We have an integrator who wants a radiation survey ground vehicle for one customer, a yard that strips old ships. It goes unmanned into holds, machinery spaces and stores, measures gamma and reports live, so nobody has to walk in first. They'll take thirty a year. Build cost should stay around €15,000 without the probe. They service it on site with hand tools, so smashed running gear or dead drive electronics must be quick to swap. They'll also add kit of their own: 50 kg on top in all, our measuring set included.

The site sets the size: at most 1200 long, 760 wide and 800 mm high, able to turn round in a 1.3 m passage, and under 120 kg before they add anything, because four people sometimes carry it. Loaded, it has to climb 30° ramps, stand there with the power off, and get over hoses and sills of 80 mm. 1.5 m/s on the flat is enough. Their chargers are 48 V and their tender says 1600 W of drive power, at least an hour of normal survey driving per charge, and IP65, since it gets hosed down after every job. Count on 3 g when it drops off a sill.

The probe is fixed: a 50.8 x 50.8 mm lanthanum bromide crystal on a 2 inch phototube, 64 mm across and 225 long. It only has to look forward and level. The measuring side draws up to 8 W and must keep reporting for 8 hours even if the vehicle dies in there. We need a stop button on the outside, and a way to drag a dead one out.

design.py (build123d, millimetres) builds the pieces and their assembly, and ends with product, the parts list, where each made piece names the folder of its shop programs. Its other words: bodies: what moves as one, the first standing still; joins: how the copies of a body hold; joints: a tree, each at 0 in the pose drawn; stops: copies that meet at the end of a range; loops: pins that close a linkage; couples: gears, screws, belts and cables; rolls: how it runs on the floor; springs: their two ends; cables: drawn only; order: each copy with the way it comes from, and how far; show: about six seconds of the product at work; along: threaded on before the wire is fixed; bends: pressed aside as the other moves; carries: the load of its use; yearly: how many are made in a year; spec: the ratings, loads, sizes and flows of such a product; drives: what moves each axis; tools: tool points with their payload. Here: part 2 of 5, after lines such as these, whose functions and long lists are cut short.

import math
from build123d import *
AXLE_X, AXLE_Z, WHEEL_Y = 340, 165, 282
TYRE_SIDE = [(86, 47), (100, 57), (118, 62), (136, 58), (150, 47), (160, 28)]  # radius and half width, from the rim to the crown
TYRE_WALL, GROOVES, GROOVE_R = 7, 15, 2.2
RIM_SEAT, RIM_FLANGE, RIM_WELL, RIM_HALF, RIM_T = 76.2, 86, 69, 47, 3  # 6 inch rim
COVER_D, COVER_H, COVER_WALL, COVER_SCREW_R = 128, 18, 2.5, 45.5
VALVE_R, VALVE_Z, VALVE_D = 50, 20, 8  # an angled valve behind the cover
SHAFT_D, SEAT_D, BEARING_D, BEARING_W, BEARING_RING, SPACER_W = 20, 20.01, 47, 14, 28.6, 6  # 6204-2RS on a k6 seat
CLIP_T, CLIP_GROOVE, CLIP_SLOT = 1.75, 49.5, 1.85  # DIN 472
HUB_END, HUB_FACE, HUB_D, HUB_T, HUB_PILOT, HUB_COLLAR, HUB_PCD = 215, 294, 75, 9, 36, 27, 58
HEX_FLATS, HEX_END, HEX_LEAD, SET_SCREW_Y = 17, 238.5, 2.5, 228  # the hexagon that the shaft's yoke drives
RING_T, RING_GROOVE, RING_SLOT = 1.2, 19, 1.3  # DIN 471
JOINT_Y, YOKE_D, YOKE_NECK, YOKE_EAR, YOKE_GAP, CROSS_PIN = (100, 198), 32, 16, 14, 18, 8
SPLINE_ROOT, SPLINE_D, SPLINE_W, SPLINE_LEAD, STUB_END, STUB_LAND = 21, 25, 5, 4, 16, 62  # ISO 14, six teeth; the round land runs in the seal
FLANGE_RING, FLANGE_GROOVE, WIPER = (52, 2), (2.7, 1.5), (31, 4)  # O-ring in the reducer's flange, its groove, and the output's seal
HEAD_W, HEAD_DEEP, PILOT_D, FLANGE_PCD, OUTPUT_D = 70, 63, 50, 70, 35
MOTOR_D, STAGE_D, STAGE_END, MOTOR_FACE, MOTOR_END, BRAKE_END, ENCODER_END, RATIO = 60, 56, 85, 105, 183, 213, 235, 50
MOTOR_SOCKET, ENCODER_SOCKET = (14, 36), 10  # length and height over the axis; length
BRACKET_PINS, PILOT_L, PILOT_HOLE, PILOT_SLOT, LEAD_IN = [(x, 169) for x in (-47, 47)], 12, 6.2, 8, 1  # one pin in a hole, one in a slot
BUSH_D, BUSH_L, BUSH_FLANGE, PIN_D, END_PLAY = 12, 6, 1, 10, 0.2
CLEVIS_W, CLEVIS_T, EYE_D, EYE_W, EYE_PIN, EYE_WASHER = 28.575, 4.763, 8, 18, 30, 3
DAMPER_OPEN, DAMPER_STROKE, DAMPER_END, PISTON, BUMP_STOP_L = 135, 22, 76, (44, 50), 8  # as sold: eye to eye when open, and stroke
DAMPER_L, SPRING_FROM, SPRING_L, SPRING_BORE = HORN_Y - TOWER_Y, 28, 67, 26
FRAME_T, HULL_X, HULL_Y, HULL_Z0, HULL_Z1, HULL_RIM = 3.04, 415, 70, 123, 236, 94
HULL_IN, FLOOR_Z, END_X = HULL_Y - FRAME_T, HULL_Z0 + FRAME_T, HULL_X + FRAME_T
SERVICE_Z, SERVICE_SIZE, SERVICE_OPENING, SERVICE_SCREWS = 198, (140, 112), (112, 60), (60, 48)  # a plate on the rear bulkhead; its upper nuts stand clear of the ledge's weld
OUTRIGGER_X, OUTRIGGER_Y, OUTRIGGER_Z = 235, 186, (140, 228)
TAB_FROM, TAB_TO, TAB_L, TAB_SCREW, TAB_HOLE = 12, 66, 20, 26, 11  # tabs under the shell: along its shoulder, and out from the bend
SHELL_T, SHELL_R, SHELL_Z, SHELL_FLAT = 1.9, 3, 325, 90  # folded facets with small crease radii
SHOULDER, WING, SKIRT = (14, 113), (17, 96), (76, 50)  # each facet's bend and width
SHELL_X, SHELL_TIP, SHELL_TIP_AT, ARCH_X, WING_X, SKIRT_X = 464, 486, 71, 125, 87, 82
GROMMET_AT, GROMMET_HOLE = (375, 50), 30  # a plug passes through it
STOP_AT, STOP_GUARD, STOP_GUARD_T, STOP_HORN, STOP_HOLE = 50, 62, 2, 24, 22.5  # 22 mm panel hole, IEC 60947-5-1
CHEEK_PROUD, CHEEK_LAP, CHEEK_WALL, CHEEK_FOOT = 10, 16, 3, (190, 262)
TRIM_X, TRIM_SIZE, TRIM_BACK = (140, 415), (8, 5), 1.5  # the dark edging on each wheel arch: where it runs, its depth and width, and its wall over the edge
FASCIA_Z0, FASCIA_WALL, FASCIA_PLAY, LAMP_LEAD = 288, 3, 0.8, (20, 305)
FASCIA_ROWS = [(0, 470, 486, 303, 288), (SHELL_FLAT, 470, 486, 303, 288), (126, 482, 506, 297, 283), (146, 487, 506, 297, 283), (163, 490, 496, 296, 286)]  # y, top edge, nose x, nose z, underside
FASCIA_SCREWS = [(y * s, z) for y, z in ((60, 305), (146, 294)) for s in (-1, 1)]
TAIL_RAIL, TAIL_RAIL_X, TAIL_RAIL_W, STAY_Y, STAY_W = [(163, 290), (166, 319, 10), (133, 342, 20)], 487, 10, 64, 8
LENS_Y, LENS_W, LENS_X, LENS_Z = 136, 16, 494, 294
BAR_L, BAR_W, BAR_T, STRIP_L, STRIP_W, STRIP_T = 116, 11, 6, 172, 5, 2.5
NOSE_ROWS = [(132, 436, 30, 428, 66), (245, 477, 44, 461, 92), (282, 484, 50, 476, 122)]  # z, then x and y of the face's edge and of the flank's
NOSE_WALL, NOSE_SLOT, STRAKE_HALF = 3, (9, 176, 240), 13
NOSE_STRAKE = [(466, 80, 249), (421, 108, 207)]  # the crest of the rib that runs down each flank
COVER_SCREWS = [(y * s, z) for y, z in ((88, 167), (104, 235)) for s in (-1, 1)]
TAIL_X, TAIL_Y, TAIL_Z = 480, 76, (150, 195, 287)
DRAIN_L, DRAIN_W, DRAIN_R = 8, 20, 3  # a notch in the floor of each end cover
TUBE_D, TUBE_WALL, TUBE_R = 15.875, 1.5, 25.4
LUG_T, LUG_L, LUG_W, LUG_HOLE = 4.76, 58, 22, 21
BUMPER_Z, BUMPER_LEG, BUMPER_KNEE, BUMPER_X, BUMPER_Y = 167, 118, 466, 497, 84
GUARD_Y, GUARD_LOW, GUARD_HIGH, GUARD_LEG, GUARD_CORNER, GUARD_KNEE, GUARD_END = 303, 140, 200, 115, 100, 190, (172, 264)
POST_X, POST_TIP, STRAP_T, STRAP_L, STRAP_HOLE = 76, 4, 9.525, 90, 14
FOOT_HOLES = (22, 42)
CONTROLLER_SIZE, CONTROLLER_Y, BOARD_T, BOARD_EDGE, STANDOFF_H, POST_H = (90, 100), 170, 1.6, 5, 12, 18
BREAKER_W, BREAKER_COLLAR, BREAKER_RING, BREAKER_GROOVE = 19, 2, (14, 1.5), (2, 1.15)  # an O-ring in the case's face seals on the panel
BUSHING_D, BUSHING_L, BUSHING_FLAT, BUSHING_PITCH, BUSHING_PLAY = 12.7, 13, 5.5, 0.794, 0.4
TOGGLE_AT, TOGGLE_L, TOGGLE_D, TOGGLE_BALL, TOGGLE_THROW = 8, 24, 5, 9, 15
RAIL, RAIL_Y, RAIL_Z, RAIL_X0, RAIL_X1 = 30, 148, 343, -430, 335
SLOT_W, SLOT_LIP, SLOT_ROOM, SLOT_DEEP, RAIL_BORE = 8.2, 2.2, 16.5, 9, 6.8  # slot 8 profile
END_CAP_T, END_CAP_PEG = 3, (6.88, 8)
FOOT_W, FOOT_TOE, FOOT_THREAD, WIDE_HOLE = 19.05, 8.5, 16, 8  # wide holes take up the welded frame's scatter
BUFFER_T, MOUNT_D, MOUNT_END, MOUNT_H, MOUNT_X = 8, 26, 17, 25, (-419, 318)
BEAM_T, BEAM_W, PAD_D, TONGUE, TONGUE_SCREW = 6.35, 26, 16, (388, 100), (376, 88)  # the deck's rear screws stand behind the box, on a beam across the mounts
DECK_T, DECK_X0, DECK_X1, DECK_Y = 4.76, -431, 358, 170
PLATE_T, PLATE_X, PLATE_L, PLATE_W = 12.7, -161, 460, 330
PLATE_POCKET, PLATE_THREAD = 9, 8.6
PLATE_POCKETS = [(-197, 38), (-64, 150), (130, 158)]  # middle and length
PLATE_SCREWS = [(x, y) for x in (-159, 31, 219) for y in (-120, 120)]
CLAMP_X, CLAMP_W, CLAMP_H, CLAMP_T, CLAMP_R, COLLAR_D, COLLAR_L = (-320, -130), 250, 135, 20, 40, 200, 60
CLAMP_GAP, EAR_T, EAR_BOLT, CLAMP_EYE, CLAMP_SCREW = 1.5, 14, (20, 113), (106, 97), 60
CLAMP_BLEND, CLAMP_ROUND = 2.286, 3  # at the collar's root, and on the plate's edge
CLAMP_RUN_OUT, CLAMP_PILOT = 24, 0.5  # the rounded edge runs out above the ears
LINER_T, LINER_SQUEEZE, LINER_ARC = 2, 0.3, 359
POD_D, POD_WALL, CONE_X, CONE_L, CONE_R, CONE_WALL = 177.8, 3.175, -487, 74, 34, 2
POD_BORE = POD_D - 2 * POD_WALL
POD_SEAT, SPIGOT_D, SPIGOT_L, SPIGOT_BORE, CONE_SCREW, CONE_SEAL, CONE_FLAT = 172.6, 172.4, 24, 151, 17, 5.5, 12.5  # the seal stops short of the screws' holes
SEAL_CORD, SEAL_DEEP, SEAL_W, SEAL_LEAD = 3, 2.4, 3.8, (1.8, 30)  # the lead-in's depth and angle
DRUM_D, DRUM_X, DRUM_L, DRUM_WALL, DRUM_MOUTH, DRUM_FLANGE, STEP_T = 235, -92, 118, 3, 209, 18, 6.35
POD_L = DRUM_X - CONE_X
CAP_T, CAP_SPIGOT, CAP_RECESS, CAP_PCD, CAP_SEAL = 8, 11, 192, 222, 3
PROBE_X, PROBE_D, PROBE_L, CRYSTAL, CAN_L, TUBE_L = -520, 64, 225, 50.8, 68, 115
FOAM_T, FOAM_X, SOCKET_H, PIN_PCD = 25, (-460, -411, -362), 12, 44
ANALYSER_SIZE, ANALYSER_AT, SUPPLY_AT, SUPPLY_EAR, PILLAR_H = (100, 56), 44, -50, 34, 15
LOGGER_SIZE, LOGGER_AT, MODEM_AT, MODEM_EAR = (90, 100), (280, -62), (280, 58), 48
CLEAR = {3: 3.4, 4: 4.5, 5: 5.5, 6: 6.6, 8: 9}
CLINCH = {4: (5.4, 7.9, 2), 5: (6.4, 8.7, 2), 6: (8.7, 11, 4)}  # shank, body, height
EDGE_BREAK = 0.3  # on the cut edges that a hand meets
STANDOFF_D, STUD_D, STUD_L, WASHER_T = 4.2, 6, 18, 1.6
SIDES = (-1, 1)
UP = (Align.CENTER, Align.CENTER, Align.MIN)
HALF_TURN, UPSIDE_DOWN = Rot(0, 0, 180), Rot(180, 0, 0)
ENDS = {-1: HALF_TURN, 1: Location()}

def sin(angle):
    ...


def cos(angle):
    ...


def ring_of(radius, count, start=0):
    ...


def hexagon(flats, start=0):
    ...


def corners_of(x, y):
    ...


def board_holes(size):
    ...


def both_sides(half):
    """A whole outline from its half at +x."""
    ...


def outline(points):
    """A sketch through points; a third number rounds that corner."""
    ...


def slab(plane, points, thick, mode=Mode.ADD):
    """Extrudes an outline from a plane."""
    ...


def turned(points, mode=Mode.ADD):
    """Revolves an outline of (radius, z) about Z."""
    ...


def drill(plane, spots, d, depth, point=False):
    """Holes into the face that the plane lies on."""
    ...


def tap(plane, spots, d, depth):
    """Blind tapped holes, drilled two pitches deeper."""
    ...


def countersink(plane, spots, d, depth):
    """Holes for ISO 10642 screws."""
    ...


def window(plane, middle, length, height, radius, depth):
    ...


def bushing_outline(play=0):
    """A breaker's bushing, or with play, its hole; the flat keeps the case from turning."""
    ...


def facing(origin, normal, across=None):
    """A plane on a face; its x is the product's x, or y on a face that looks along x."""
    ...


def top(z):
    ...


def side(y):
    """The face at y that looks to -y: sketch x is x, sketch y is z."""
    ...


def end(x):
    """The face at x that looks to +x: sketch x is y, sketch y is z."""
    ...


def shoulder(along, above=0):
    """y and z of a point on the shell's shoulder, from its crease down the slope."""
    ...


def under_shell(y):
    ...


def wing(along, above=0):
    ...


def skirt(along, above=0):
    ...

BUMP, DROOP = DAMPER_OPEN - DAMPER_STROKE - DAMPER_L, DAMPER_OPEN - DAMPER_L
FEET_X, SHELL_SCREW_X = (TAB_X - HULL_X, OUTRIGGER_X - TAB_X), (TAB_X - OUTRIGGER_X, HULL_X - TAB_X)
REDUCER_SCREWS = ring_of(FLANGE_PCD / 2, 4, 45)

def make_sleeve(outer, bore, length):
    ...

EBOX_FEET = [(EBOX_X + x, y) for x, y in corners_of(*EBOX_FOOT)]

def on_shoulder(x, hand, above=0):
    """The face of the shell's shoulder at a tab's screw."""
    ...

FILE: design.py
def make_arch_cheek(hand=1):
    """Closes the end of a wing; it is bonded under the shell and stands out as a dark edge."""
    t, w, slope = SHELL_T, CHEEK_WALL, (ARCH_X - WING_X) / (wing(WING[1])[0] - wing(0)[0])
    corner = t * math.tan(math.radians(SKIRT[0] / 2))

    def between(near, far):
        return [(hand * (ARCH_X + out - (y - wing(0)[0]) * slope), y) for out, y in ((near, 150), (far, 150), (far, 300), (near, 300))]

    with BuildPart() as cheek:
        slab(end(-200), [wing(2, -t), (*wing(WING[1] - corner, -t), SHELL_R + 1), (*skirt(SKIRT[1] - 2, -t), 2), (*CHEEK_FOOT, 4)], 400)
        slab(top(150), between(-CHEEK_LAP, CHEEK_PROUD), 200, Mode.INTERSECT)
        with BuildPart(mode=Mode.SUBTRACT):
            slab(end(-200), [wing(-8, -t - w), wing(WING[1] - corner - w, -t - w), skirt(SKIRT[1] + 20, -t - w), (150, 200)], 400)
            slab(top(150), between(-CHEEK_LAP - 1, CHEEK_PROUD - w), 200, Mode.INTERSECT)
    return cheek.part


def make_arch_cheek_a():
    return make_arch_cheek(1)


def make_arch_cheek_b():
    return make_arch_cheek(-1)


def fascia_section(y, edge, nose, nose_z, under, wall=0):
    high = under_shell(y) - FASCIA_PLAY - wall
    brow = min(12, (high + wall - nose_z) * 0.6, (nose - edge) * 0.75)
    points = [(END_X - wall, high), (edge - wall / 2, high), (nose - brow - wall, nose_z + brow - wall / 2), (nose - 3 * wall, nose_z), (nose - 2 - 3 * wall, (nose_z + under) / 2), (edge - wall, under + wall), (END_X - wall, under + wall)]
    if wall:
        points = [points[0], (edge - 2, high), (edge - 2, under + wall), points[-1]]
    return Wire.make_polygon([(x, y, z) for x, z in points])


def lamp_bar_seat():
    _, _, nose, nose_z, _ = FASCIA_ROWS[0]
    return facing((nose - 6, 0, nose_z + 6), (sin(45), 0, cos(45)), (0, 1, 0))


def make_front_fascia():
    rows = [(-y, *rest) for y, *rest in FASCIA_ROWS[:0:-1]] + FASCIA_ROWS[1:]
    with BuildPart() as fascia:
        add(Solid.make_loft([fascia_section(*row) for row in rows], ruled=True))
        add(Solid.make_loft([fascia_section(y - math.copysign(4, y) * (abs(y) > 150), *rest, FASCIA_WALL) for y, *rest in rows], ruled=True), mode=Mode.SUBTRACT)
        for y, z in FASCIA_SCREWS:  # ribs for the screws
            slab(end(END_X), [(y + a * 5, under_shell(y + a * 5) - 2 if b else z - (15.5 if abs(y) < SHELL_FLAT else 10)) for a, b in ((-1, 0), (1, 0), (1, 1), (-1, 1))], 18)
        drill(facing((END_X, 0, 0), (-1, 0, 0), (0, -1, 0)), FASCIA_SCREWS, 3.2, 15)
        window(top(FASCIA_Z0 + 5), (END_X + 27, 0), 42, 90, 4, 6)  # cable way
        window(lamp_bar_seat().offset(5), (0, 0), BAR_L + FASCIA_PLAY, BAR_W + FASCIA_PLAY, 1, 5 + BAR_T - 1)
        drill(end(FASCIA_ROWS[0][2] - 10), [(k * LAMP_LEAD[0], LAMP_LEAD[1]) for k in (-1, 0, 1)], 7, 12)
        drill(top(SHELL_Z), [(SHELL_X + 1.5, 0)], 5, 8)
        for s in SIDES:
            window(end(LENS_X + 20), (s * LENS_Y, LENS_Z), LENS_W + FASCIA_PLAY, 50, 1, 20)
            drill(end(LENS_X), [(s * LENS_Y, LENS_Z)], 7, 18)
    return fascia.part


def make_rear_fascia():
    (y0, z0), (y1, z1, _), (y2, z2, _) = TAIL_RAIL
    w, x = TAIL_RAIL_W, TAIL_RAIL_X
    with BuildPart() as fascia:
        add(make_front_fascia())
        slab(end(x), [*both_sides(TAIL_RAIL), *both_sides([(w - y0, z0), (w - y1, z1 - w / 2, 4), (w / 3 - y2, z2 - w, 12)])], w)  # raised rim
        for s in SIDES:
            slab(side(s * STAY_Y + STAY_W / 2), [(x - 15, z1 - 5), (x - 4, z1 - 16), (x + w - 1, z2 - w + 1), (x + 1, z2 - 3)], STAY_W)  # its stays
    return fascia.part


def make_corner_lens():
    with BuildPart() as lens:
        slab(side(LENS_W / 2), [(0, -12), (6, -12, 3), (14, -4, 5), (14, 5, 5), (5, 13, 3), (0, 13)], LENS_W)
        drill(facing((0, 0, 0), (-1, 0, 0)), [(0, 0)], 5.2, 9)
    return lens.part


def add_cover_flange(high):
    (y0, z0), (y1, z1) = COVER_SCREWS[1], COVER_SCREWS[3]
    slab(end(END_X), both_sides([(y0 - 26, z0 - 25), (y0 + 10, z0 - 10, 6), (y1 + 10, z1, 10), (y1 + 10, high - 8), (y1 - 30, high - 2)]), 4)


def cut_drain(underside):
    """Lets spray and wash water out of an end cover, down the bulkhead."""
    window(top(underside + NOSE_WALL), (END_X, 0), 2 * DRAIN_L, DRAIN_W, DRAIN_R, NOSE_WALL)


def nose_section(z, face_x, face_y, flank_x, flank_y, wall=0):
    half = [(END_X - wall, flank_y - wall * 1.3), (flank_x - wall, flank_y - wall * 1.3), (face_x - wall * 1.1, face_y - wall / 4)]
    return Wire.make_polygon([(x, y, z) for x, y in half + [(x, -y) for x, y in half[::-1]]])


def strake_section(x, y, z):
    root = math.copysign(NOSE_ROWS[0][4], y)
    return Wire.make_polygon([(x, root, z + STRAKE_HALF), (x, y, z + 2), (x, y, z - 2), (x, root, z - STRAKE_HALF)])


def make_nose():
    (z0, x0, y0, *_), (z1, x1, y1, *_), (z2, *_) = NOSE_ROWS
    slope = facing((x0, 0, z0), Vector(z1 - z0, 0, x0 - x1).normalized(), (0, 1, 0))
    length, (slot, low, high) = math.hypot(z1 - z0, x1 - x0), NOSE_SLOT
    with BuildPart() as nose:
        add(Solid.make_loft([nose_section(*row) for row in NOSE_ROWS], ruled=True))
        add_cover_flange(z2)
        for s in SIDES:  # ribs in a V
            slab(slope.offset(-1), [(s * 12, 6), (s * (y0 - 6), 6), (s * (y1 - 6), length - 6), (s * 22, length - 6)], 5)
            add(Solid.make_loft([strake_section(x, s * y, z) for x, y, z in NOSE_STRAKE], ruled=True))
        add(Solid.make_loft([nose_section(z + lift, *rest, NOSE_WALL) for (z, *rest), lift in zip(NOSE_ROWS, (NOSE_WALL, 0, 0.5))], ruled=True), mode=Mode.SUBTRACT)
        window(slope.offset(1), (0, ((low + high) / 2 - z0) * length / (z1 - z0)), slot, high - low, 3, 7)
        drill(end(END_X + 4), COVER_SCREWS, CLEAR[4], 4)
        cut_drain(z0)
    return nose.part


def make_tail_cover():
    (low, knee, high), w = TAIL_Z, NOSE_WALL
    with BuildPart() as cover:  # a hood over the service plate
        slab(side(TAIL_Y), [(END_X, low - 12), (END_X + 24, low - 12, 6), (TAIL_X, knee, 8), (TAIL_X, high), (END_X, high)], 2 * TAIL_Y)
        add_cover_flange(NOSE_ROWS[2][0])
        slab(side(TAIL_Y - w), [(END_X, low - 12 + w), (END_X + 22.5, low - 12 + w), (TAIL_X - w, knee + 1.5), (TAIL_X - w, high), (END_X, high)], 2 * (TAIL_Y - w), Mode.SUBTRACT)
        window(end(TAIL_X), (0, SERVICE_Z + 2), SERVICE_OPENING[0] + 12, SERVICE_OPENING[1] + 10, 8, 32)
        drill(end(END_X + 4), COVER_SCREWS, CLEAR[4], 4)
        cut_drain(low - 12)
    return cover.part


# ---------------------------------------------------------------- guards

def mirrored(half, axis):
    return [*half, *[tuple(-v if k == axis else v for k, v in enumerate(p)) for p in half[::-1]]]


BUMPER_PATH = mirrored([(END_X + LUG_T, BUMPER_LEG, BUMPER_Z), (BUMPER_KNEE, BUMPER_LEG, BUMPER_Z), (BUMPER_X, BUMPER_Y, BUMPER_Z)], 1)
UPPER_PATH = mirrored([(OUTRIGGER_X - LUG_T, *GUARD_END), (GUARD_KNEE, *GUARD_END), (GUARD_CORNER, GUARD_Y, GUARD_HIGH)], 0)
LOWER_PATH = mirrored([(GUARD_LEG, HULL_Y + LUG_T, GUARD_LOW), (GUARD_LEG, GUARD_Y, GUARD_LOW)], 0)


def make_bent_tube(points):
    with BuildPart() as tube:
        with BuildLine() as path:
            FilletPolyline(*points, radius=TUBE_R)
        with BuildSketch(Plane(points[0], z_dir=Vector(points[1]) - Vector(points[0]))):
            Circle(TUBE_D / 2)
            Circle(TUBE_D / 2 - TUBE_WALL, mode=Mode.SUBTRACT)
        sweep(path=path.wire())
    return tube.part


def make_bumper_tube():
    return make_bent_tube(BUMPER_PATH)


def make_upper_guard_tube():
    return make_bent_tube(UPPER_PATH)


def make_lower_guard_tube():
    return make_bent_tube(LOWER_PATH)


def make_guard_post():
    half = (GUARD_HIGH - GUARD_LOW) / 2
    with BuildPart() as post:
        Cylinder(TUBE_D / 2, 2 * (half - POST_TIP))
        Cylinder(TUBE_D / 2 - TUBE_WALL, 2 * half, mode=Mode.SUBTRACT)
        drill(end(TUBE_D), [(0, -half), (0, half)], TUBE_D, 2 * TUBE_D)
    return post.part


def make_guard_strap():
    with BuildPart() as strap:
        Box(TUBE_D, STRAP_T, STRAP_L)
        drill(side(-STRAP_T / 2), [(0, s * STRAP_HOLE) for s in SIDES], 5, STRAP_T)
    return strap.part


def make_lug(first, last, bolts):
    with BuildPart() as lug:
        slab(top(0), [(first, -LUG_W / 2, 4), (last, -LUG_W / 2, 4), (last, LUG_W / 2, 4), (first, LUG_W / 2, 4)], LUG_T)
        drill(top(LUG_T), [(x, 0) for x in bolts], CLEAR[6] + 0.4, LUG_T)
        drill(top(LUG_T), [(0, 0)], 5, LUG_T)  # vents the tube for welding
    return lug.part


def make_guard_lug():
    return make_lug(-LUG_L / 2, LUG_L / 2, (-LUG_HOLE, LUG_HOLE))


def make_guard_foot():
    return make_lug(-LUG_W / 2, FOOT_HOLES[1] + 9, FOOT_HOLES)


# ---------------------------------------------------------------- rails, deck and clamps

def rail_section():
    """The outline, and the two voids, of a 30 x 30 profile with two slots."""
    h, lip, floor = RAIL / 2, RAIL / 2 - SLOT_LIP, RAIL / 2 - SLOT_DEEP
    quarter = [(4, floor), (SLOT_ROOM / 2, floor + 3), (SLOT_ROOM / 2, lip), (SLOT_W / 2, lip), (SLOT_W / 2, h), (h - 1, h), (h, h - 1)]
    void = [(6, -4), (10.5, -7.5), (10.5, -lip), (lip, -lip), (lip, lip), (10.5, lip), (10.5, 7.5), (6, 4)]
    return both_sides(mirrored(quarter, 1)), [void, [(-y, z) for y, z in void]]


def make_rail():
    shape, voids = rail_section()
    with BuildPart() as rail:
        slab(end(RAIL_X0), shape, RAIL_X1 - RAIL_X0)
        for void in voids:
            slab(end(RAIL_X0), void, RAIL_X1 - RAIL_X0, Mode.SUBTRACT)
        drill(end(RAIL_X1), [(0, 0)], RAIL_BORE, RAIL_X1 - RAIL_X0)
        drill(top(RAIL / 2), [(x, 0) for x in FEET_X], 11, SLOT_DEEP)
        drill(top(RAIL / 2), [(x, 0) for x in FEET_X], CLEAR[6], RAIL)
    return rail.part


def rail_foot_outline():
    return [shoulder(TAB_FROM), shoulder(TAB_TO), (RAIL_Y + 10, RAIL_Z - 9, 3), (RAIL_Y + 10, RAIL_Z), (RAIL_Y - 15, RAIL_Z), (*shoulder(TAB_SCREW + 13, FOOT_TOE), 3), (*shoulder(TAB_FROM, FOOT_TOE), 3)]


def make_rail_foot():
    with BuildPart() as foot:
        slab(end(-FOOT_W / 2), rail_foot_outline(), FOOT_W)
        drill(on_shoulder(0, 1, FOOT_TOE), [(0, 0)], WIDE_HOLE, FOOT_TOE)
        tap(top(RAIL_Z), [(0, RAIL_Y)], 6, FOOT_THREAD)
    return foot.part


def make_buffer_strip():
    with BuildPart() as strip:
        Box(MOUNT_X[1] - MOUNT_X[0] - MOUNT_D - 6, RAIL - 2, BUFFER_T, align=UP)
    return strip.part


CLAMP_SCREWS = [(x, s * CLAMP_SCREW) for x in CLAMP_X for s in SIDES]


DECK_SCREWS = [(TONGUE_SCREW[0], s * TONGUE_SCREW[1]) for s in SIDES]


def make_deck():
    half = [(DECK_X0, -DECK_Y, 3), (DECK_X1, -DECK_Y, 3), (DECK_X1, -TONGUE[1], 3), (TONGUE[0], -TONGUE[1], 6)]
    with BuildPart() as deck:
        slab(top(0), mirrored(half, 1), DECK_T)
        drill(top(DECK_T), DECK_SCREWS + [(MOUNT_X[0], s * RAIL_Y) for s in SIDES], CLEAR[6], DECK_T)
        drill(top(DECK_T), [(PLATE_X + x, y) for x, y in PLATE_SCREWS] + EBOX_FEET, CLEAR[5], DECK_T)
        drill(top(DECK_T), CLAMP_SCREWS, CLEAR[8], DECK_T)
    return deck.part


def make_deck_beam():
    (x0, x1), tip = [MOUNT_X[1] + s * BEAM_W / 2 for s in SIDES], RAIL_Y + BEAM_W / 2
    half = [(x0, -tip, 10), (x1, -tip, 10), (x1, -TONGUE[1], 8), (TONGUE[0], -TONGUE[1], 6), (TONGUE[0], BEAM_W - TONGUE[1], 6), (x1, 2 * BEAM_W - TONGUE[1], 8)]
    with BuildPart() as beam:
        slab(top(0), mirrored(half, 1), BEAM_T)
        countersink(top(BEAM_T), [(MOUNT_X[1], s * RAIL_Y) for s in SIDES], 6, BEAM_T)
        drill(top(BEAM_T), DECK_SCREWS, CLINCH[6][0], BEAM_T)
    return beam.part


def make_deck_pad():
    return make_sleeve(PAD_D, CLEAR[6], BEAM_T)  # levels the deck on a front mount, or stands under the electronics box


def make_pod_plate():
    with BuildPart() as plate:
        with BuildSketch():
            RectangleRounded(PLATE_L, PLATE_W, 3)
        extrude(amount=PLATE_T)
        for x, length in PLATE_POCKETS:
            window(top(PLATE_POCKET), (x, 0), length, PLATE_W - 30, 12, PLATE_POCKET)
        drill(top(PLATE_T), [(x - PLATE_X, y) for x, y in CLAMP_SCREWS], CLEAR[8], PLATE_T)
        tap(facing((0, 0, 0), (0, 0, -1)), PLATE_SCREWS, 5, PLATE_THREAD)
    return plate.part


def clamp_sketch(height):
    """Half a clamp, seen along the pod: the plate, or with the ears' height, the collar."""
    with BuildSketch(mode=Mode.PRIVATE) as flat:
        with Locations((0, CLAMP_GAP)):
            Rectangle(CLAMP_W, height - CLAMP_GAP, align=(Align.CENTER, Align.MIN))
        if height == CLAMP_H:
            fillet(flat.vertices().group_by(Axis.Y)[-1], CLAMP_R)
        else:
            Circle(COLLAR_D / 2)
            fillet([v for v in flat.vertices() if abs(v.Y - height) < 0.01 and abs(v.X) < COLLAR_D / 2], 5)
            with Locations((0, CLAMP_GAP)):
                Rectangle(CLAMP_W, CLAMP_H, align=(Align.CENTER, Align.MAX), mode=Mode.SUBTRACT)
        Circle(POD_D / 2 + LINER_T - LINER_SQUEEZE, mode=Mode.SUBTRACT)
    return flat.sketch.faces()[0]


def clamp_edge(outside=0):
    """The plate's outline from one ear to the other."""
    y, z = CLAMP_W / 2 + outside, CLAMP_H + outside
    with BuildLine(mode=Mode.PRIVATE) as path:
        FilletPolyline((-y, CLAMP_RUN_OUT), (-y, z), (y, z), (y, CLAMP_RUN_OUT), radius=CLAMP_R + outside)
    return path.wire()


def clamp_rounding():
    """What is rounded off one face's edge, with a run-out at each end."""
    path, r = end(CLAMP_T / 2) * clamp_edge(CLAMP_PILOT), CLAMP_ROUND
    with BuildSketch(mode=Mode.PRIVATE) as corner:
        Rectangle(r + CLAMP_PILOT, r, align=(Align.MIN, Align.MAX))
        with Locations((r + CLAMP_PILOT, -r)):
            Circle(r, mode=Mode.SUBTRACT)
    with BuildPart(mode=Mode.PRIVATE) as rounding:
        for k, s in enumerate(SIDES):
            section = Plane(path @ k, x_dir=(0, -s, 0), z_dir=(0, 0, s)) * corner.sketch.faces()[0]
            revolve(section, Axis(path @ k, (1, 0, 0)))
        sweep(section, path)
    return rounding.part


def make_upper_clamp():
    with BuildPart() as clamp:
        extrude(end(0) * clamp_sketch(CLAMP_H), amount=CLAMP_T / 2, both=True)
        extrude(end(0) * clamp_sketch(CLAMP_GAP + EAR_T), amount=COLLAR_L / 2, both=True)
        on_web = [edge for edge in clamp.edges() if all(abs(abs((edge @ k).X) - CLAMP_T / 2) < 0.01 for k in (0, 1))]
        fillet([edge for edge in on_web if (edge @ 0.5).Z < CLAMP_GAP + EAR_T + 1 or math.hypot((edge @ 0.5).Y, (edge @ 0.5).Z) < COLLAR_D / 2 + 3], CLAMP_BLEND)
        add([turn * clamp_rounding() for turn in ENDS.values()], mode=Mode.SUBTRACT)
        drill(top(CLAMP_GAP + EAR_T), corners_of(*EAR_BOLT), CLEAR[8], EAR_T)
        drill(end(CLAMP_T / 2), [(s * CLAMP_EYE[0], CLAMP_EYE[1]) for s in SIDES], 6, CLAMP_T)
    return clamp.part


def make_lower_clamp():
    with BuildPart() as clamp:
        add(make_upper_clamp())
        tap(top(CLAMP_H), [(0, s * CLAMP_SCREW) for s in SIDES], 8, 20)
    return clamp.part


def make_clamp_liner():
    with BuildPart() as liner:
        with BuildSketch(Plane.XY.rotated((90 - LINER_ARC / 2, 0, 0))):
            with Locations((0, POD_D / 2)):
                Rectangle(COLLAR_L - 2, LINER_T, align=(Align.CENTER, Align.MIN))
        revolve(axis=Axis.X, revolution_arc=LINER_ARC)
    return liner.part


# ---------------------------------------------------------------- pod: local z runs to the rear

def cone_line(wall):
    """The tip, a point on its ball, where the ball meets the cone, and the cone's half angle."""
    centre, r = CONE_R - CONE_L, CONE_R - wall
    half = math.degrees(math.atan2(POD_D / 2, -centre) - math.asin(CONE_R / math.hypot(POD_D / 2, centre)))
    return [(r * cos(a), centre - r * sin(a)) for a in (90, 45 + half / 2, half)], half


CONE_INSIDE, CONE_HALF = cone_line(CONE_WALL)
CONE_BORE_Z = CONE_INSIDE[2][1] + (SPIGOT_BORE / 2 - CONE_INSIDE[2][0]) / math.tan(math.radians(CONE_HALF))
CONE_FLAT_Z = CONE_R - CONE_L - math.sqrt((CONE_R - CONE_WALL) ** 2 - CONE_FLAT ** 2)
SEAL_MOUTH = SEAL_LEAD[0] * math.tan(math.radians(SEAL_LEAD[1]))


def make_nose_cone():
    outer, inner, r = cone_line(0)[0], CONE_INSIDE, SPIGOT_D / 2
    with BuildPart() as cone:
        with BuildSketch(Plane.XZ):
            with BuildLine():
                ThreePointArc(*outer)
                Polyline(outer[2], (POD_D / 2, 0), (POD_D / 2, 1), (r, 1), (r, CONE_SEAL), (r - SEAL_DEEP, CONE_SEAL), (r - SEAL_DEEP, CONE_SEAL + SEAL_W), (r, CONE_SEAL + SEAL_W), (r, SPIGOT_L - 1), (r - 0.6, SPIGOT_L),
                         (SPIGOT_BORE / 2, SPIGOT_L), (SPIGOT_BORE / 2, CONE_BORE_Z), inner[2])
                RadiusArc(inner[2], (CONE_FLAT, CONE_FLAT_Z), CONE_R - CONE_WALL)
                Polyline((CONE_FLAT, CONE_FLAT_Z), (0, CONE_FLAT_Z), outer[0])
            make_face()
        revolve(axis=Axis.Z)
        for plane in radial(r, CONE_SCREW):
            tap(plane, [(0, 0)], 3, 6)
    return cone.part


def radial(r, z):
    return [Plane((r * x, r * y, z), x_dir=(0, 0, 1), z_dir=(x, y, 0)) for x, y in ring_of(1, 3, 90)]


def make_pod_tube():
    with BuildPart() as tube:
        turned([(POD_SEAT / 2 + SEAL_MOUTH, 1), (POD_D / 2, 1), (POD_D / 2, POD_L), (POD_BORE / 2, POD_L), (POD_BORE / 2, SPIGOT_L + 1), (POD_SEAT / 2, SPIGOT_L + 1), (POD_SEAT / 2, 1 + SEAL_LEAD[0])])
        for plane in radial(POD_D / 2, CONE_SCREW):
            countersink(plane, [(0, 0)], 3, POD_WALL + 1)
    return tube.part


def make_step_ring():
    return make_sleeve(DRUM_D - 2, POD_BORE, STEP_T)  # tube and drum butt against it; the weld fills the corner

def make_drum():
    r, mouth = DRUM_D / 2, DRUM_MOUTH / 2
    with BuildPart() as drum:
        turned([(r - DRUM_WALL, STEP_T), (r - EDGE_BREAK, STEP_T), (r, STEP_T + EDGE_BREAK), (r, DRUM_L - EDGE_BREAK), (r - EDGE_BREAK, DRUM_L), (mouth + 0.8, DRUM_L), (mouth, DRUM_L - 1.5), (mouth, DRUM_L - DRUM_FLANGE), (r - DRUM_WALL, DRUM_L - DRUM_FLANGE)])
        tap(top(DRUM_L), ring_of(CAP_PCD / 2, 6), 4, 10)
    return drum.part


CAP_POSTS = [(x, y + ANALYSER_AT) for x, y in board_holes(ANALYSER_SIZE)]
SUPPLY_SCREWS = [(s * SUPPLY_EAR, SUPPLY_AT) for s in SIDES]
JACKING_HOLES = ring_of(CAP_PCD / 2, 2, 90)  # two of the cap's own screws push it off its seal


def make_rear_cap():
    r, s = DRUM_D / 2, DRUM_MOUTH / 2 - 0.1
    with BuildPart() as cap:
        turned([(8, CAP_T), (r - 1.5, CAP_T), (r, CAP_T - 1.5), (r, 0), (s, 0), (s, -CAP_SEAL), (s - SEAL_DEEP, -CAP_SEAL), (s - SEAL_DEEP, -CAP_SEAL - SEAL_W), (s, -CAP_SEAL - SEAL_W), (s, 1 - CAP_SPIGOT), (s - 0.6, -CAP_SPIGOT),
                (CAP_RECESS / 2, -CAP_SPIGOT), (CAP_RECESS / 2, -1), (8, -1)])
        drill(top(CAP_T), ring_of(CAP_PCD / 2, 6), CLEAR[4], CAP_T)
        drill(top(CAP_T), JACKING_HOLES, 4, CAP_T)
        tap(facing((0, 0, -1), (0, 0, -1)), [(x, -y) for x, y in CAP_POSTS + SUPPLY_SCREWS], 3, 5.8)
    return cap.part


def make_foam_ring():
    with BuildPart() as ring:
        add(make_sleeve(POD_BORE + 4, PROBE_D - 2, FOAM_T))
        drill(top(FOAM_T), ring_of((POD_BORE + PROBE_D) / 4, 6), 28, FOAM_T)
    return ring.part


# ---------------------------------------------------------------- boards

def make_board(size):
    with BuildPart() as board:
        with BuildSketch():
            RectangleRounded(*size, 2)
        extrude(amount=BOARD_T)
        drill(top(BOARD_T), board_holes(size), 3.2, BOARD_T)
    return board.part


def make_controller_board():
    return make_board(CONTROLLER_SIZE)


def make_analyser_board():
    return make_board(ANALYSER_SIZE)


def make_logger_board():
    return make_board(LOGGER_SIZE)


DIVIDER_D = 84
CONTROLLER_PORTS = {"chopper": (-31, 39), "front lamp": (-22, 42), "front marker": (-14, 42), "coil": (-6, 42), "stop": (4, 42), "receiver": (13, 42), "supply": (23, 42), "rear lamp": (32, 42), "drives": (-25, -42)}
ANALYSER_PORTS = {"anode": (30, 20), "link": (0, -20), "module": (-24, -20)}
LOGGER_PORTS = {"pod": (20, 43), "alarm": (-4, 43), "modem": (-22, 43), "switch": (-38, -30), "charge": (26, -43), "cell": (-38, 15)}
DIVIDER_PORTS = {"anode": (-4, 4), "supply": (-9, -34)}


def make_divider_board():
    with BuildPart() as board:
        Cylinder(DIVIDER_D / 2, BOARD_T, align=UP)
        drill(top(BOARD_T), ring_of(PIN_PCD / 2, 14), 1.4, BOARD_T)
    return board.part


# ---------------------------------------------------------------- bought: wheel and drive line

def tread_groove(first, last, sweep_angle):
    """A groove up the tyre's side, between two places on its section; it swings round toward the crown."""
    line = tyre_line()
    spots = [(line @ (first + (last - first) * k / 6), sweep_angle * (k / 6) ** 3) for k in range(7)]
    path = Edge.make_spline([Vector(p.X, 0, p.Y).rotate(Axis.Z, turn) + Vector(p.X - 110, 0, p.Y).rotate(Axis.Z, turn).normalized() * (3 if k in (0, 6) else -0.3) for k, (p, turn) in enumerate(spots)])
    return Solid.sweep(Face(Wire.make_circle(GROOVE_R, Plane(path @ 0, z_dir=path % 0))), path)


def tyre_line(wall=0):
    half = [(r - wall * max(r - 118, 0) / 47, w - wall * min(1, w / 55) - (2 if wall and r < 90 else 0)) for r, w in TYRE_SIDE]
    return Edge.make_spline([Vector(r, w) for r, w in [*half, (AXLE_Z - wall, 0), *[(r, -w) for r, w in half[::-1]]]])


def make_tyre():
    outer, inner = tyre_line(), tyre_line(TYRE_WALL)
    beads = [Wire.make_polygon([outer @ k, (RIM_SEAT, (outer @ k).Y), (RIM_SEAT, (inner @ k).Y), inner @ k], close=False) for k in (0, 1)]
    grooves = [(tread_groove(0.13, 0.53, -12), 0), (tread_groove(0.13, 0.39, -3), 0.5), (tread_groove(0.87, 0.47, -12), 0.5), (tread_groove(0.87, 0.61, -3), 0)]
    with BuildPart() as tyre:
        revolve(Plane.XZ * Face(Wire([outer, inner, *beads[0].edges(), *beads[1].edges()])), Axis.Z)
        add([Rot(0, 0, 360 * (k + step) / GROOVES + 3) * groove for groove, step in grooves for k in range(GROOVES)], mode=Mode.SUBTRACT, clean=False)
    return tyre.part


def make_rim():
    t, disc = RIM_T, HUB_FACE - WHEEL_Y
    outside = [(RIM_WELL, 26), (RIM_SEAT, 33), (RIM_SEAT, RIM_HALF), (RIM_FLANGE - 1, RIM_HALF), (RIM_FLANGE - 1, RIM_HALF + t + 1, 1.5), (RIM_SEAT - t, RIM_HALF + t + 1, 4), (RIM_SEAT - t, 34.5), (RIM_WELL - t, 27.5)]
    with BuildPart() as rim:
        turned([*outside, (RIM_WELL - t, disc + t), (HUB_PILOT / 2 + 0.05, disc + t), (HUB_PILOT / 2 + 0.05, disc), (RIM_WELL - t, disc), *[(p[0], -p[1], *p[2:]) for p in outside[::-1]]])
        with Locations(*[(x, y, disc - 4) for x, y in ring_of(COVER_SCREW_R, 3, 270)]):
            Cylinder(4, 4, align=UP)  # weld nuts for the cover
        with Locations(side(RIM_WELL - 1) * Pos(0, VALVE_Z)):
            Cylinder(VALVE_D / 2 - 1, RIM_WELL - 1 - VALVE_R, align=UP)  # valve
        with Locations((0, VALVE_R, VALVE_Z - VALVE_D / 2)):
            Cylinder(VALVE_D / 2, 13.5, align=UP)
        drill(top(disc + t), ring_of(COVER_SCREW_R, 3, 270), 3, t + 4)
        drill(top(disc + t), ring_of(HUB_PCD / 2, 4, 45), CLEAR[8], t)
    return rim.part


def add_fork(z, way, across):
    """Two ears round a joint's centre at z, on a neck that lies that way from it; across is the axis of their eyes."""
    plane, r = Plane((0, 0, z), x_dir=(0, 0, way), z_dir=across), YOKE_EAR / 2
    with BuildPart() as fork:
        slab(plane.offset(-YOKE_D / 2), [(YOKE_NECK, -r), (YOKE_NECK, r), (-r, r, r - 0.1), (-r, -r, r - 0.1)], YOKE_D)
        slab(plane.offset(-YOKE_GAP / 2), [(YOKE_NECK, -r), (YOKE_NECK, r), (-r, r), (-r, -r)], YOKE_GAP, Mode.SUBTRACT)
        with Locations((0, 0, z)):
            Cylinder(YOKE_D / 2, 3 * YOKE_NECK, mode=Mode.INTERSECT)
        drill(plane.offset(YOKE_D / 2), [(0, 0)], CROSS_PIN + 0.06, YOKE_D)
    add(fork.part)


def add_spline(first, last, play=0, mode=Mode.ADD):
    """Six straight-sided teeth along Z."""
    with BuildSketch() as teeth:
        with PolarLocations(0, 3):
            Rectangle(SPLINE_D + 2, SPLINE_W + play)
        Circle((SPLINE_D + play) / 2, mode=Mode.INTERSECT)
        Circle((SPLINE_ROOT + play) / 2)
    extrude(top(first) * teeth.sketch, amount=last - first, dir=(0, 0, 1), mode=mode)


def make_inner_yoke():
    neck, r = JOINT_Y[0] - YOKE_NECK, SPLINE_D / 2
    with BuildPart() as yoke:
        add_spline(STUB_END, STUB_LAND, -0.04)
        turned([(0, STUB_END), (SPLINE_ROOT / 2 - 1, STUB_END), (r, STUB_END + SPLINE_LEAD), (r, STUB_LAND - 3), (r + 1, STUB_LAND), (0, STUB_LAND)], Mode.INTERSECT)  # the teeth end in a long lead-in
        turned([(0, STUB_LAND), (r - 1, STUB_LAND), (r - 0.02, STUB_LAND + 1.5), (r - 0.02, HULL_Y + 2), (YOKE_D / 2, HULL_Y + 2), (YOKE_D / 2, neck), (0, neck)])
        add_fork(JOINT_Y[0], -1, (1, 0, 0))
    return yoke.part


def make_outer_yoke():
    neck = JOINT_Y[1] + YOKE_NECK
    with BuildPart() as yoke:
        turned([(0, neck), (YOKE_D / 2, neck), (YOKE_D / 2, HEX_END - 1), (YOKE_D / 2 - 1, HEX_END), (0, HEX_END)])
        add_fork(JOINT_Y[1], 1, (1, 0, 0))
        slab(top(neck), hexagon(HEX_FLATS + 0.04, 30), HEX_END - neck, Mode.SUBTRACT)
        drill(end(YOKE_D / 2), [(0, SET_SCREW_Y)], 6, YOKE_D / 2)
    return yoke.part


def make_shaft_middle():
    a, b, r = JOINT_Y[0] + YOKE_NECK, JOINT_Y[1] - YOKE_NECK, YOKE_D / 2
    with BuildPart() as shaft:
        turned([(0, a), (r, a), (r, a + 8), (10, a + 14), (10, b - 14), (r, b - 8), (r, b), (0, b)])
        add_fork(JOINT_Y[0], 1, (0, 1, 0))
        add_fork(JOINT_Y[1], -1, (0, 1, 0))
    return shaft.part


def make_joint_cross():
    with BuildPart() as cross:
        for turn in ((0, 90, 0), (90, 0, 0)):
            Cylinder(CROSS_PIN / 2, YOKE_D - 2, rotation=turn)
        Box(YOKE_GAP - 0.1, YOKE_GAP - 0.1, CROSS_PIN + 2)
    return cross.part


def add_along_x(points, mode=Mode.ADD):
    """Revolves an outline of (x, radius) about the motor's axis."""
    revolve(Pos(0, 0, -HEAD_DEEP / 2) * outline(points), Axis((0, 0, -HEAD_DEEP / 2), (1, 0, 0)), mode=mode)


def square(width, corner):
    return [(a * width / 2, b * width / 2 - HEAD_DEEP / 2, corner) for a, b in ((-1, -1), (1, -1), (1, 1), (-1, 1))]


def make_reducer_housing():
    ring, (wide, deep) = FLANGE_RING[0] / 2, FLANGE_GROOVE
    with BuildPart() as housing:
        slab(top(0), [(a * HEAD_W / 2, b * HEAD_W / 2, 4) for a, b in ((-1, -1), (1, -1), (1, 1), (-1, 1))], -HEAD_DEEP)
        turned([(0, 0), (PILOT_D / 2, 0), (PILOT_D / 2, 2.2), (PILOT_D / 2 - 0.8, 3), (0, 3)])
        turned([(ring, 0), (ring + wide, 0), (ring + wide, -deep), (ring, -deep)], Mode.SUBTRACT)
        add_along_x([(HEAD_W / 2, 0), (HEAD_W / 2, STAGE_D / 2), (STAGE_END, STAGE_D / 2), (STAGE_END, 0)])
        slab(end(STAGE_END), square(MOTOR_D, 5), MOTOR_FACE - STAGE_END)
        drill(top(3), [(0, 0)], OUTPUT_D + 0.1, HEAD_DEEP - 1)
        drill(top(-14), [(0, 0)], 48.2, 8.1)  # room for the bevel gear
        add_along_x([(0, 0), (0, 7.05), (MOTOR_FACE, 7.05), (MOTOR_FACE, 0)], Mode.SUBTRACT)
        drill(top(0), REDUCER_SCREWS, 6, 12)
    return housing.part


def make_reducer_output():
    r, bore, land = OUTPUT_D / 2, SPLINE_D / 2 + 0.03, STUB_LAND - HULL_IN - 0.5
    with BuildPart() as output:
        turned([(0, 5 - HEAD_DEEP), (r, 5 - HEAD_DEEP), (r, -22.05), (24, -22.05), (24, -14.05), (r, -14.05), (r, 4), (0, 4)])
        add_spline(STUB_END - HULL_IN - 4, land, 0.04, Mode.SUBTRACT)
        turned([(0, land - 2), (SPLINE_ROOT / 2, land - 2), (bore, land), (bore, -1.5), (WIPER[0] / 2, -1.5), (WIPER[0] / 2, WIPER[1] - 1.5), (bore + 0.5, WIPER[1] - 1.5), (bore + 0.5 + LEAD_IN, 4), (0, 4)], Mode.SUBTRACT)
    return output.part


def make_output_seal():
    r, lip, high = WIPER[0] / 2, SPLINE_D / 2 - 0.3, WIPER[1]
    with BuildPart() as seal:  # it keeps the grease in the spline and the spray out
        turned([(r, 0), (r, high), (lip + 1.3, high), (lip, high - 1.5), (lip, 1.5), (lip + 1.3, 0)])
    return seal.part


def add_socket(plane, width, height, length):
    """The shroud of a keyed socket that stands on the plane."""
    slab(plane, both_sides([(width / 2, -height / 2, 1), (width / 2, height / 2, 1)]), length)
    a, b = width / 2 - 1.2, height / 2 - 1.2
    slab(plane.offset(length), [(-a, -b), (a, -b), (a, b - 1.5), (a - 1.5, b), (-a, b)], -min(length, 5), Mode.SUBTRACT)


def make_motor_stator():
    with BuildPart() as stator:
        slab(end(MOTOR_FACE), square(MOTOR_D, 5), 8)
        slab(end(MOTOR_FACE + 8), square(MOTOR_D - 2, 24), MOTOR_END - MOTOR_FACE - 8)
        add_socket(Plane((MOTOR_END - MOTOR_SOCKET[0], MOTOR_SOCKET[1], -HEAD_DEEP / 2), x_dir=(0, 0, 1), z_dir=(1, 0, 0)), 16, 15, MOTOR_SOCKET[0])  # phases, brake and thermistor
        add_along_x([(MOTOR_FACE, 0), (MOTOR_FACE, 7.05), (MOTOR_FACE + 14, 7.05), (MOTOR_FACE + 14, 15.5), (MOTOR_END - 8, 15.5), (MOTOR_END - 8, 7.05), (MOTOR_END, 7.05), (MOTOR_END, 0)], Mode.SUBTRACT)
    return stator.part


def make_motor_rotor():
    with BuildPart() as rotor:
        add_along_x([(OUTPUT_D / 2 + 1, 0), (OUTPUT_D / 2 + 1, 7), (MOTOR_FACE + 14.1, 7), (MOTOR_FACE + 14.1, 15), (MOTOR_END - 8.1, 15), (MOTOR_END - 8.1, 7), (BRAKE_END + 8, 7), (BRAKE_END + 8, 0)])
    return rotor.part


def make_motor_brake():
    with BuildPart() as brake:
        add_along_x([(MOTOR_END, 7.05), (MOTOR_END, 28), (BRAKE_END, 28), (BRAKE_END, 7.05)])
    return brake.part


def make_motor_encoder():
    with BuildPart() as encoder:
        add_along_x([(BRAKE_END, 7.5), (BRAKE_END, 26), (ENCODER_END, 26, 3), (ENCODER_END, 0), (BRAKE_END + 9, 0), (BRAKE_END + 9, 7.5)])
        add_socket(facing((ENCODER_END, 0, -HEAD_DEEP / 2), (1, 0, 0)), 14, 12, ENCODER_SOCKET)
    return encoder.part


def add_eye(z):
    half = EYE_W / 2
    revolve(Pos(0, 0, z) * outline(both_sides([(half, 0), (half, 9 - LEAD_IN), (half - LEAD_IN, 9)])), Axis((0, 0, z), (1, 0, 0)))
    drill(end(CLEVIS_W), [(0, z)], EYE_D + 0.06, 2 * CLEVIS_W)


def make_damper_body():
    low, high = PISTON[0] + BUMP, PISTON[1] + DROOP
    with BuildPart() as damper:
        turned([(0, 6), (6, 6), (6, 15), (11, 15), (11, DAMPER_END), (4.03, DAMPER_END), (4.03, high), (9, high), (9, low), (0, low)])
        add_eye(0)
    return damper.part


def make_spring_collar():
    seat = SPRING_FROM
    with BuildPart() as collar:  # it screws 6 mm either way along the damper, to set the ride height
        turned([(11, seat - 6), (20, seat - 6), (20, seat), (12.7, seat), (12.7, seat + 4), (11, seat + 4)])
        drill(top(seat), ring_of(21, 6), 4.5, 6)  # for a hook spanner
    return collar.part


def make_bump_stop():
    high, bore = SPRING_FROM + SPRING_L - 3, 3.85
    with BuildPart() as stop:  # it grips the rod
        turned([(bore, high - BUMP_STOP_L), (8, high - BUMP_STOP_L), (10, high - 3), (10, high), (bore, high)])
    return stop.part


def make_damper_rod():
    with BuildPart() as rod:
        turned([(0, PISTON[0]), (8.96, PISTON[0]), (8.96, PISTON[1]), (4, PISTON[1]), (4, DAMPER_L - 18), (0, DAMPER_L - 18)])
    return rod.part


def make_damper_head():
    seat = SPRING_FROM + SPRING_L
    with BuildPart() as head:
        turned([(4, seat - 3), (12.7, seat - 3), (12.7, seat), (20, seat), (20, seat + 4), (8, seat + 7), (7, DAMPER_L - 6), (0, DAMPER_L - 6), (0, DAMPER_L - 17), (4, DAMPER_L - 17)])
        add_eye(DAMPER_L)
    return head.part


def make_bearing_inner():
    return make_sleeve(BEARING_RING, SHAFT_D, BEARING_W)


def make_bearing_outer():
    return make_sleeve(BEARING_D, BEARING_RING + 0.1, BEARING_W)


def make_circlip():
    with BuildPart() as clip:
        with BuildSketch():
            Circle(CLIP_GROOVE / 2)
            with Locations((0, -0.9)):
                Circle(CLIP_GROOVE / 2 - 3.5, mode=Mode.SUBTRACT)
            Rectangle(7.3, CLIP_GROOVE, align=(Align.CENTER, Align.MAX), mode=Mode.SUBTRACT)
        extrude(amount=CLIP_T)
    return clip.part


def make_shaft_circlip():
    r = RING_GROOVE / 2
    with BuildPart() as clip:
        with BuildSketch():
            with Locations((0, 0.5)):
                Circle(r + 2.1)
            with Locations((0, -6)):
                Rectangle(11.6, SHAFT_D, align=(Align.CENTER, Align.MAX))  # lugs
            Circle(r + 4, mode=Mode.INTERSECT)
            Circle(r, mode=Mode.SUBTRACT)
            Rectangle(3.6, SHAFT_D, align=(Align.CENTER, Align.MAX), mode=Mode.SUBTRACT)
            with Locations((-3.8, -10.9), (3.8, -10.9)):
                Circle(1, mode=Mode.SUBTRACT)
        extrude(amount=RING_T)
    return clip.part


def make_bush():
    with BuildPart() as bush:
        turned([(PIN_D / 2 + 0.02, -BUSH_L), (BUSH_D / 2 - 0.3, -BUSH_L), (BUSH_D / 2, 0.7 - BUSH_L), (BUSH_D / 2, 0), (9, 0), (9, BUSH_FLANGE), (PIN_D / 2 + 0.02, BUSH_FLANGE)])
    return bush.part


# ---------------------------------------------------------------- bought: fasteners

def add_hexagon(z, flats, height, mode=Mode.ADD):
    slab(top(z), hexagon(flats), height, mode)


def make_shoulder_screw(d, length, thread, reach, head, high):
    with BuildPart() as screw:
        turned([(0, -reach), (thread / 2, -reach), (thread / 2, -2.8), (0.39 * thread, -2.8), (0.39 * thread, 0), (d / 2 - 0.01, 0), (d / 2 - 0.01, length), (head / 2, length), (head / 2, length + high), (0, length + high)])
        add_hexagon(length + high, d / 2, -0.6 * high, Mode.SUBTRACT)
    return screw.part


def make_cap_screw(d, length):
    head = {3: 5.5, 4: 7, 5: 8.5, 6: 10, 8: 13}[d] / 2
    with BuildPart() as screw:
        turned([(0, -length), (d / 2, -length), (d / 2, 0), (head, 0), (head, 0.9 * d), (0.9 * head, d), (0, d)])
        add_hexagon(d, {3: 2.5, 4: 3, 5: 4, 6: 5, 8: 6}[d], -0.55 * d, Mode.SUBTRACT)
    return screw.part


def make_button_screw(d, length):
    head, high = {3: 5.7, 4: 7.6, 5: 9.5, 6: 10.5}[d] / 2, 0.55 * d
    with BuildPart() as screw:
        turned([(0, -length), (d / 2, -length), (d / 2, 0), (head, 0), (head, 0.15 * high), (0.8 * head, 0.6 * high), (0.42 * head, high), (0, high)])
        add_hexagon(high, 0.6 * d, -0.6 * high, Mode.SUBTRACT)
    return screw.part


def make_sunk_screw(d, length):
    with BuildPart() as screw:
        turned([(0, -length), (d / 2, -length), (d / 2, -0.62 * d), (1.12 * d, 0), (0, 0)])
        add_hexagon(0, 2 * d / 3, -0.37 * d, Mode.SUBTRACT)
    return screw.part


def make_set_screw():
    with BuildPart() as screw:
        turned([(0, -8), (2.4, -8), (3, -7.4), (3, 0), (0, 0)])
        add_hexagon(0, 3, -3.1, Mode.SUBTRACT)
    return screw.part


def make_tapping_screw():
    with BuildPart() as screw:
        turned([(0, -13), (2.1, -13), (2.1, 0), (4, 0), (4, 3.1, 2), (0, 3.1)])
    return screw.part


def make_nut(d, flats, height):
    with BuildPart() as nut:
        add_hexagon(0, flats, height)
        drill(top(height), [(0, 0)], d, height)
    return nut.part


def make_flange_nut(d, flats, rim):
    with BuildPart() as nut:  # its teeth are left out
        add_hexagon(0, flats, d)
        turned([(0, 0), (rim / 2, 0), (rim / 2, 1), (flats / 2 - 0.2, 2), (0, 2)])
        drill(top(d), [(0, 0)], d, d)
    return nut.part


def make_clinch_nut(d):
    shank, body, high = CLINCH[d]
    with BuildPart() as nut:
        turned([(d / 2, -0.9), (shank / 2, -0.9), (shank / 2, 0), (body / 2, 0), (body / 2, high), (d / 2, high)])
    return nut.part


def make_blind_nut():
    with BuildPart() as nut:
        turned([(2.5, -0.9), (CLINCH[5][0] / 2, -0.9), (CLINCH[5][0] / 2, 0), (4, 0), (4, 2), (3.2, 2), (3.2, 10.3), (0, 10.3), (0, 7), (2.5, 7)])
    return nut.part


def make_stud():
    with BuildPart() as stud:  # its head lies sunk in the sheet
        Cylinder(STUD_D / 2, STUD_L, align=UP)
    return stud.part


def make_pilot_pin():
    with BuildPart() as pin:  # its head lies sunk in the sheet
        turned([(0, 0), (STUD_D / 2, 0), (STUD_D / 2, PILOT_L - 2.5), (STUD_D / 2 - 1, PILOT_L), (0, PILOT_L)])
    return pin.part


def make_blind_standoff(length):
    return make_cup(STANDOFF_D, 3, length, length - 6)  # its head lies sunk in the sheet


def make_pillar():
    with BuildPart() as pillar:
        add_hexagon(0, 5.5, PILLAR_H)
        turned([(0, 0), (1.5, 0), (1.5, -5), (0, -5)])
        drill(top(PILLAR_H), [(0, 0)], 3, 8)
    return pillar.part


def make_slot_nut():
    with BuildPart() as nut:
        slab(end(-8), both_sides([(5, -5), (7.8, -2.6), (7.8, 0), (3.95, 0), (3.95, 1.5)]), 16)
        drill(top(1.5), [(0, 0)], 6, 6.5)
    return nut.part


def make_mount_stud():
    with BuildPart() as stud:  # its cage goes round the cap's head, so that the two hold together if the rubber tears
        turned([(0, -7), (3, -7), (3, 0), (8.4, 0), (8.4, 12), (5.7, 12), (5.7, 10.5), (7.4, 10.5), (7.4, 3), (0, 3)])
        add_hexagon(0, MOUNT_END, 3)
    return stud.part


def make_mount_cap():
    with BuildPart() as cap:
        turned([(0, 6), (6.4, 6), (6.4, 8), (4.5, 8), (4.5, MOUNT_H), (0, MOUNT_H)])
        add_hexagon(MOUNT_H, MOUNT_END, -3)
        drill(top(MOUNT_H), [(0, 0)], 6, 12)
    return cap.part


def make_mount_ball():
    with BuildPart() as ball:
        with Locations((0, 0, MOUNT_H / 2)):
            Sphere(MOUNT_D / 2)
            Cylinder(MOUNT_D, MOUNT_H - 6, mode=Mode.INTERSECT)
        drill(top(MOUNT_H), [(0, 0)], 6, 12)
        add([make_mount_stud(), make_mount_cap()], mode=Mode.SUBTRACT)
    return ball.part


def make_o_ring(bore, cord=SEAL_CORD):
    with BuildPart() as ring:
        Torus((bore + cord) / 2, cord / 2)
    return ring.part


def make_edge_trim():
    lip, wide = TRIM_BACK - TRIM_SIZE[0], TRIM_SIZE[1]
    with BuildPart() as trim:
        slab(end(0), mirrored([(TRIM_BACK, wide / 2, 1.5), (lip, wide / 2, 1), (lip, SHELL_T / 2), (0, SHELL_T / 2)], 1), TRIM_X[1] - TRIM_X[0])
    return trim.part


def make_rail_cap():
    d, length = END_CAP_PEG
    with BuildPart() as cap:
        slab(top(0), both_sides([(RAIL / 2, -RAIL / 2, 2), (RAIL / 2, RAIL / 2, 2)]), END_CAP_T)
        chamfer(cap.edges().group_by(Axis.Z)[-1], 0.8)
        turned([(0, 0), (d / 2, 0), (d / 2, 1 - length), (d / 2 - 0.6, -length), (0, -length)])
    return cap.part


def make_grommet():
    r, lip = GROMMET_HOLE / 2, 2.2
    with BuildPart() as grommet:  # it snaps in by its tapered lower lip
        turned([(r - 3, lip), (r + 3.5, lip, 0.9), (r + 3.5, 0), (r, 0), (r, -2), (r + 1, -2), (r - 1, -5), (r - 3, -5)])
    return grommet.part


# ---------------------------------------------------------------- bought: electrics

def make_panel_unit(head, high, deep, bore=0):
    """A part with an M16 x 1.5 neck that goes through a panel at z = 0."""
    with BuildPart() as unit:
        turned([(bore / 2, -deep), (8, -deep), (8, 0), (head / 2, 0), (head / 2, high, min(high / 2, (head - bore) / 5)), (bore / 2, high)])
    return unit.part


def make_gland(bore):
    with BuildPart() as gland:
        add(make_panel_unit(18, 20, 9, bore))
        add_hexagon(0, 20, 4)
        add_hexagon(7, 20, 8)
        drill(top(20), [(0, 0)], bore, 20)
    return gland.part


def make_cable_socket():
    with BuildPart() as socket:
        add_hexagon(0, 20, 3)
        turned([(0, -12), (8, -12), (8, 13), (6, 13), (6, 4), (0, 4)])
    return socket.part


def make_cable_plug():
    with BuildPart() as plug:
        turned([(0, 5), (5.9, 5), (5.9, 13), (8, 13), (8, 4), (10.5, 4), (10.5, 18), (9, 18), (9, 30), (6.5, 38), (0, 38)])
    return plug.part


def make_button_body(collar):
    with BuildPart() as body:
        turned([(0, -36), (10.5, -36), (10.5, -14), (11, -14), (11, 0), (14.5, 0), (14.5, collar), (6.05, collar), (6.05, -2), (8, -2), (8, -8), (0, -8)])
    return body.part


def make_button_head(collar, d):
    with BuildPart() as head:
        turned([(0, -4), (7.9, -4), (7.9, -2), (6, -2), (6, collar + 5), (d / 2, collar + 5), (d / 2, collar + 14, 5), (0, collar + 14)])
    return head.part


def make_breaker(length, deep, pitch, stud, reach):
    """The case's face, which bears on the panel, is at z = 0; line is the stud at -x, load the one at +x."""
    ring, (wide, groove), mouth = BREAKER_RING[0] / 2, BREAKER_GROOVE, BUSHING_L - TOGGLE_AT
    throat = TOGGLE_D / 2 / cos(TOGGLE_THROW) + 0.02
    with BuildPart() as breaker:
        slab(top(0), both_sides([(length / 2, -BREAKER_W / 2, 1), (length / 2, BREAKER_W / 2, 1)]), -deep)
        turned([(ring, 0), (ring + wide, 0), (ring + wide, -groove), (ring, -groove)], Mode.SUBTRACT)
        extrude(bushing_outline(), amount=BUSHING_L)
        turned([(0, TOGGLE_AT), (throat, TOGGLE_AT), (throat + mouth * math.tan(math.radians(TOGGLE_THROW)), BUSHING_L), (0, BUSHING_L)], Mode.SUBTRACT)
        with Locations((0, 0, TOGGLE_AT)):
            Sphere(TOGGLE_BALL / 2 + 0.05, mode=Mode.SUBTRACT)
        with Locations(*[Pos(s * pitch / 2, 0, -deep) * UPSIDE_DOWN for s in SIDES]):
            Cylinder(stud, BREAKER_COLLAR, align=UP)
            Cylinder(stud / 2, reach, align=UP)
    return breaker.part


def make_toggle():
    with BuildPart() as toggle:
        Sphere(TOGGLE_BALL / 2)
        turned([(0, 0), (TOGGLE_D / 2, 0), (TOGGLE_D / 2, TOGGLE_L, 2), (0, TOGGLE_L)])
    return toggle.part


def make_cable_lug(stud, palm, thick, barrel, reach, rise=0):
    """Its palm lies round the stud on z = 0. The wire leaves along x, or from an angled lug along z."""
    with BuildPart() as lug:  # the barrel is full of its crimped wire
        with BuildSketch():
            Circle(palm / 2)
            Rectangle(reach, 0.8 * barrel, align=(Align.MIN, Align.CENTER))
        extrude(amount=thick)
        with Locations(Pos(reach, 0, 0) if rise else end(palm / 2 + 3).location * Pos(0, barrel / 2 - 0.2)):
            Cylinder(barrel / 2, rise or reach - palm / 2 - 3, align=UP)
        drill(top(thick), [(0, 0)], stud + 0.4, thick)
    return lug.part


def make_stop_guard():
    r = STOP_GUARD / 2
    with BuildPart() as guard:  # a dish with two horns, fore and aft of the head
        turned([(STOP_HOLE / 2, 0), (r, 0), (r - 4, STOP_HORN), (r - 7, STOP_HORN), (r - 7, STOP_GUARD_T), (STOP_HOLE / 2, STOP_GUARD_T)])
        slab(end(-r), both_sides([(r + 1, 0), (r + 1, 5), (20, 5, 4), (9, STOP_HORN - 0.5, 7)]), 2 * r, Mode.INTERSECT)
    return guard.part
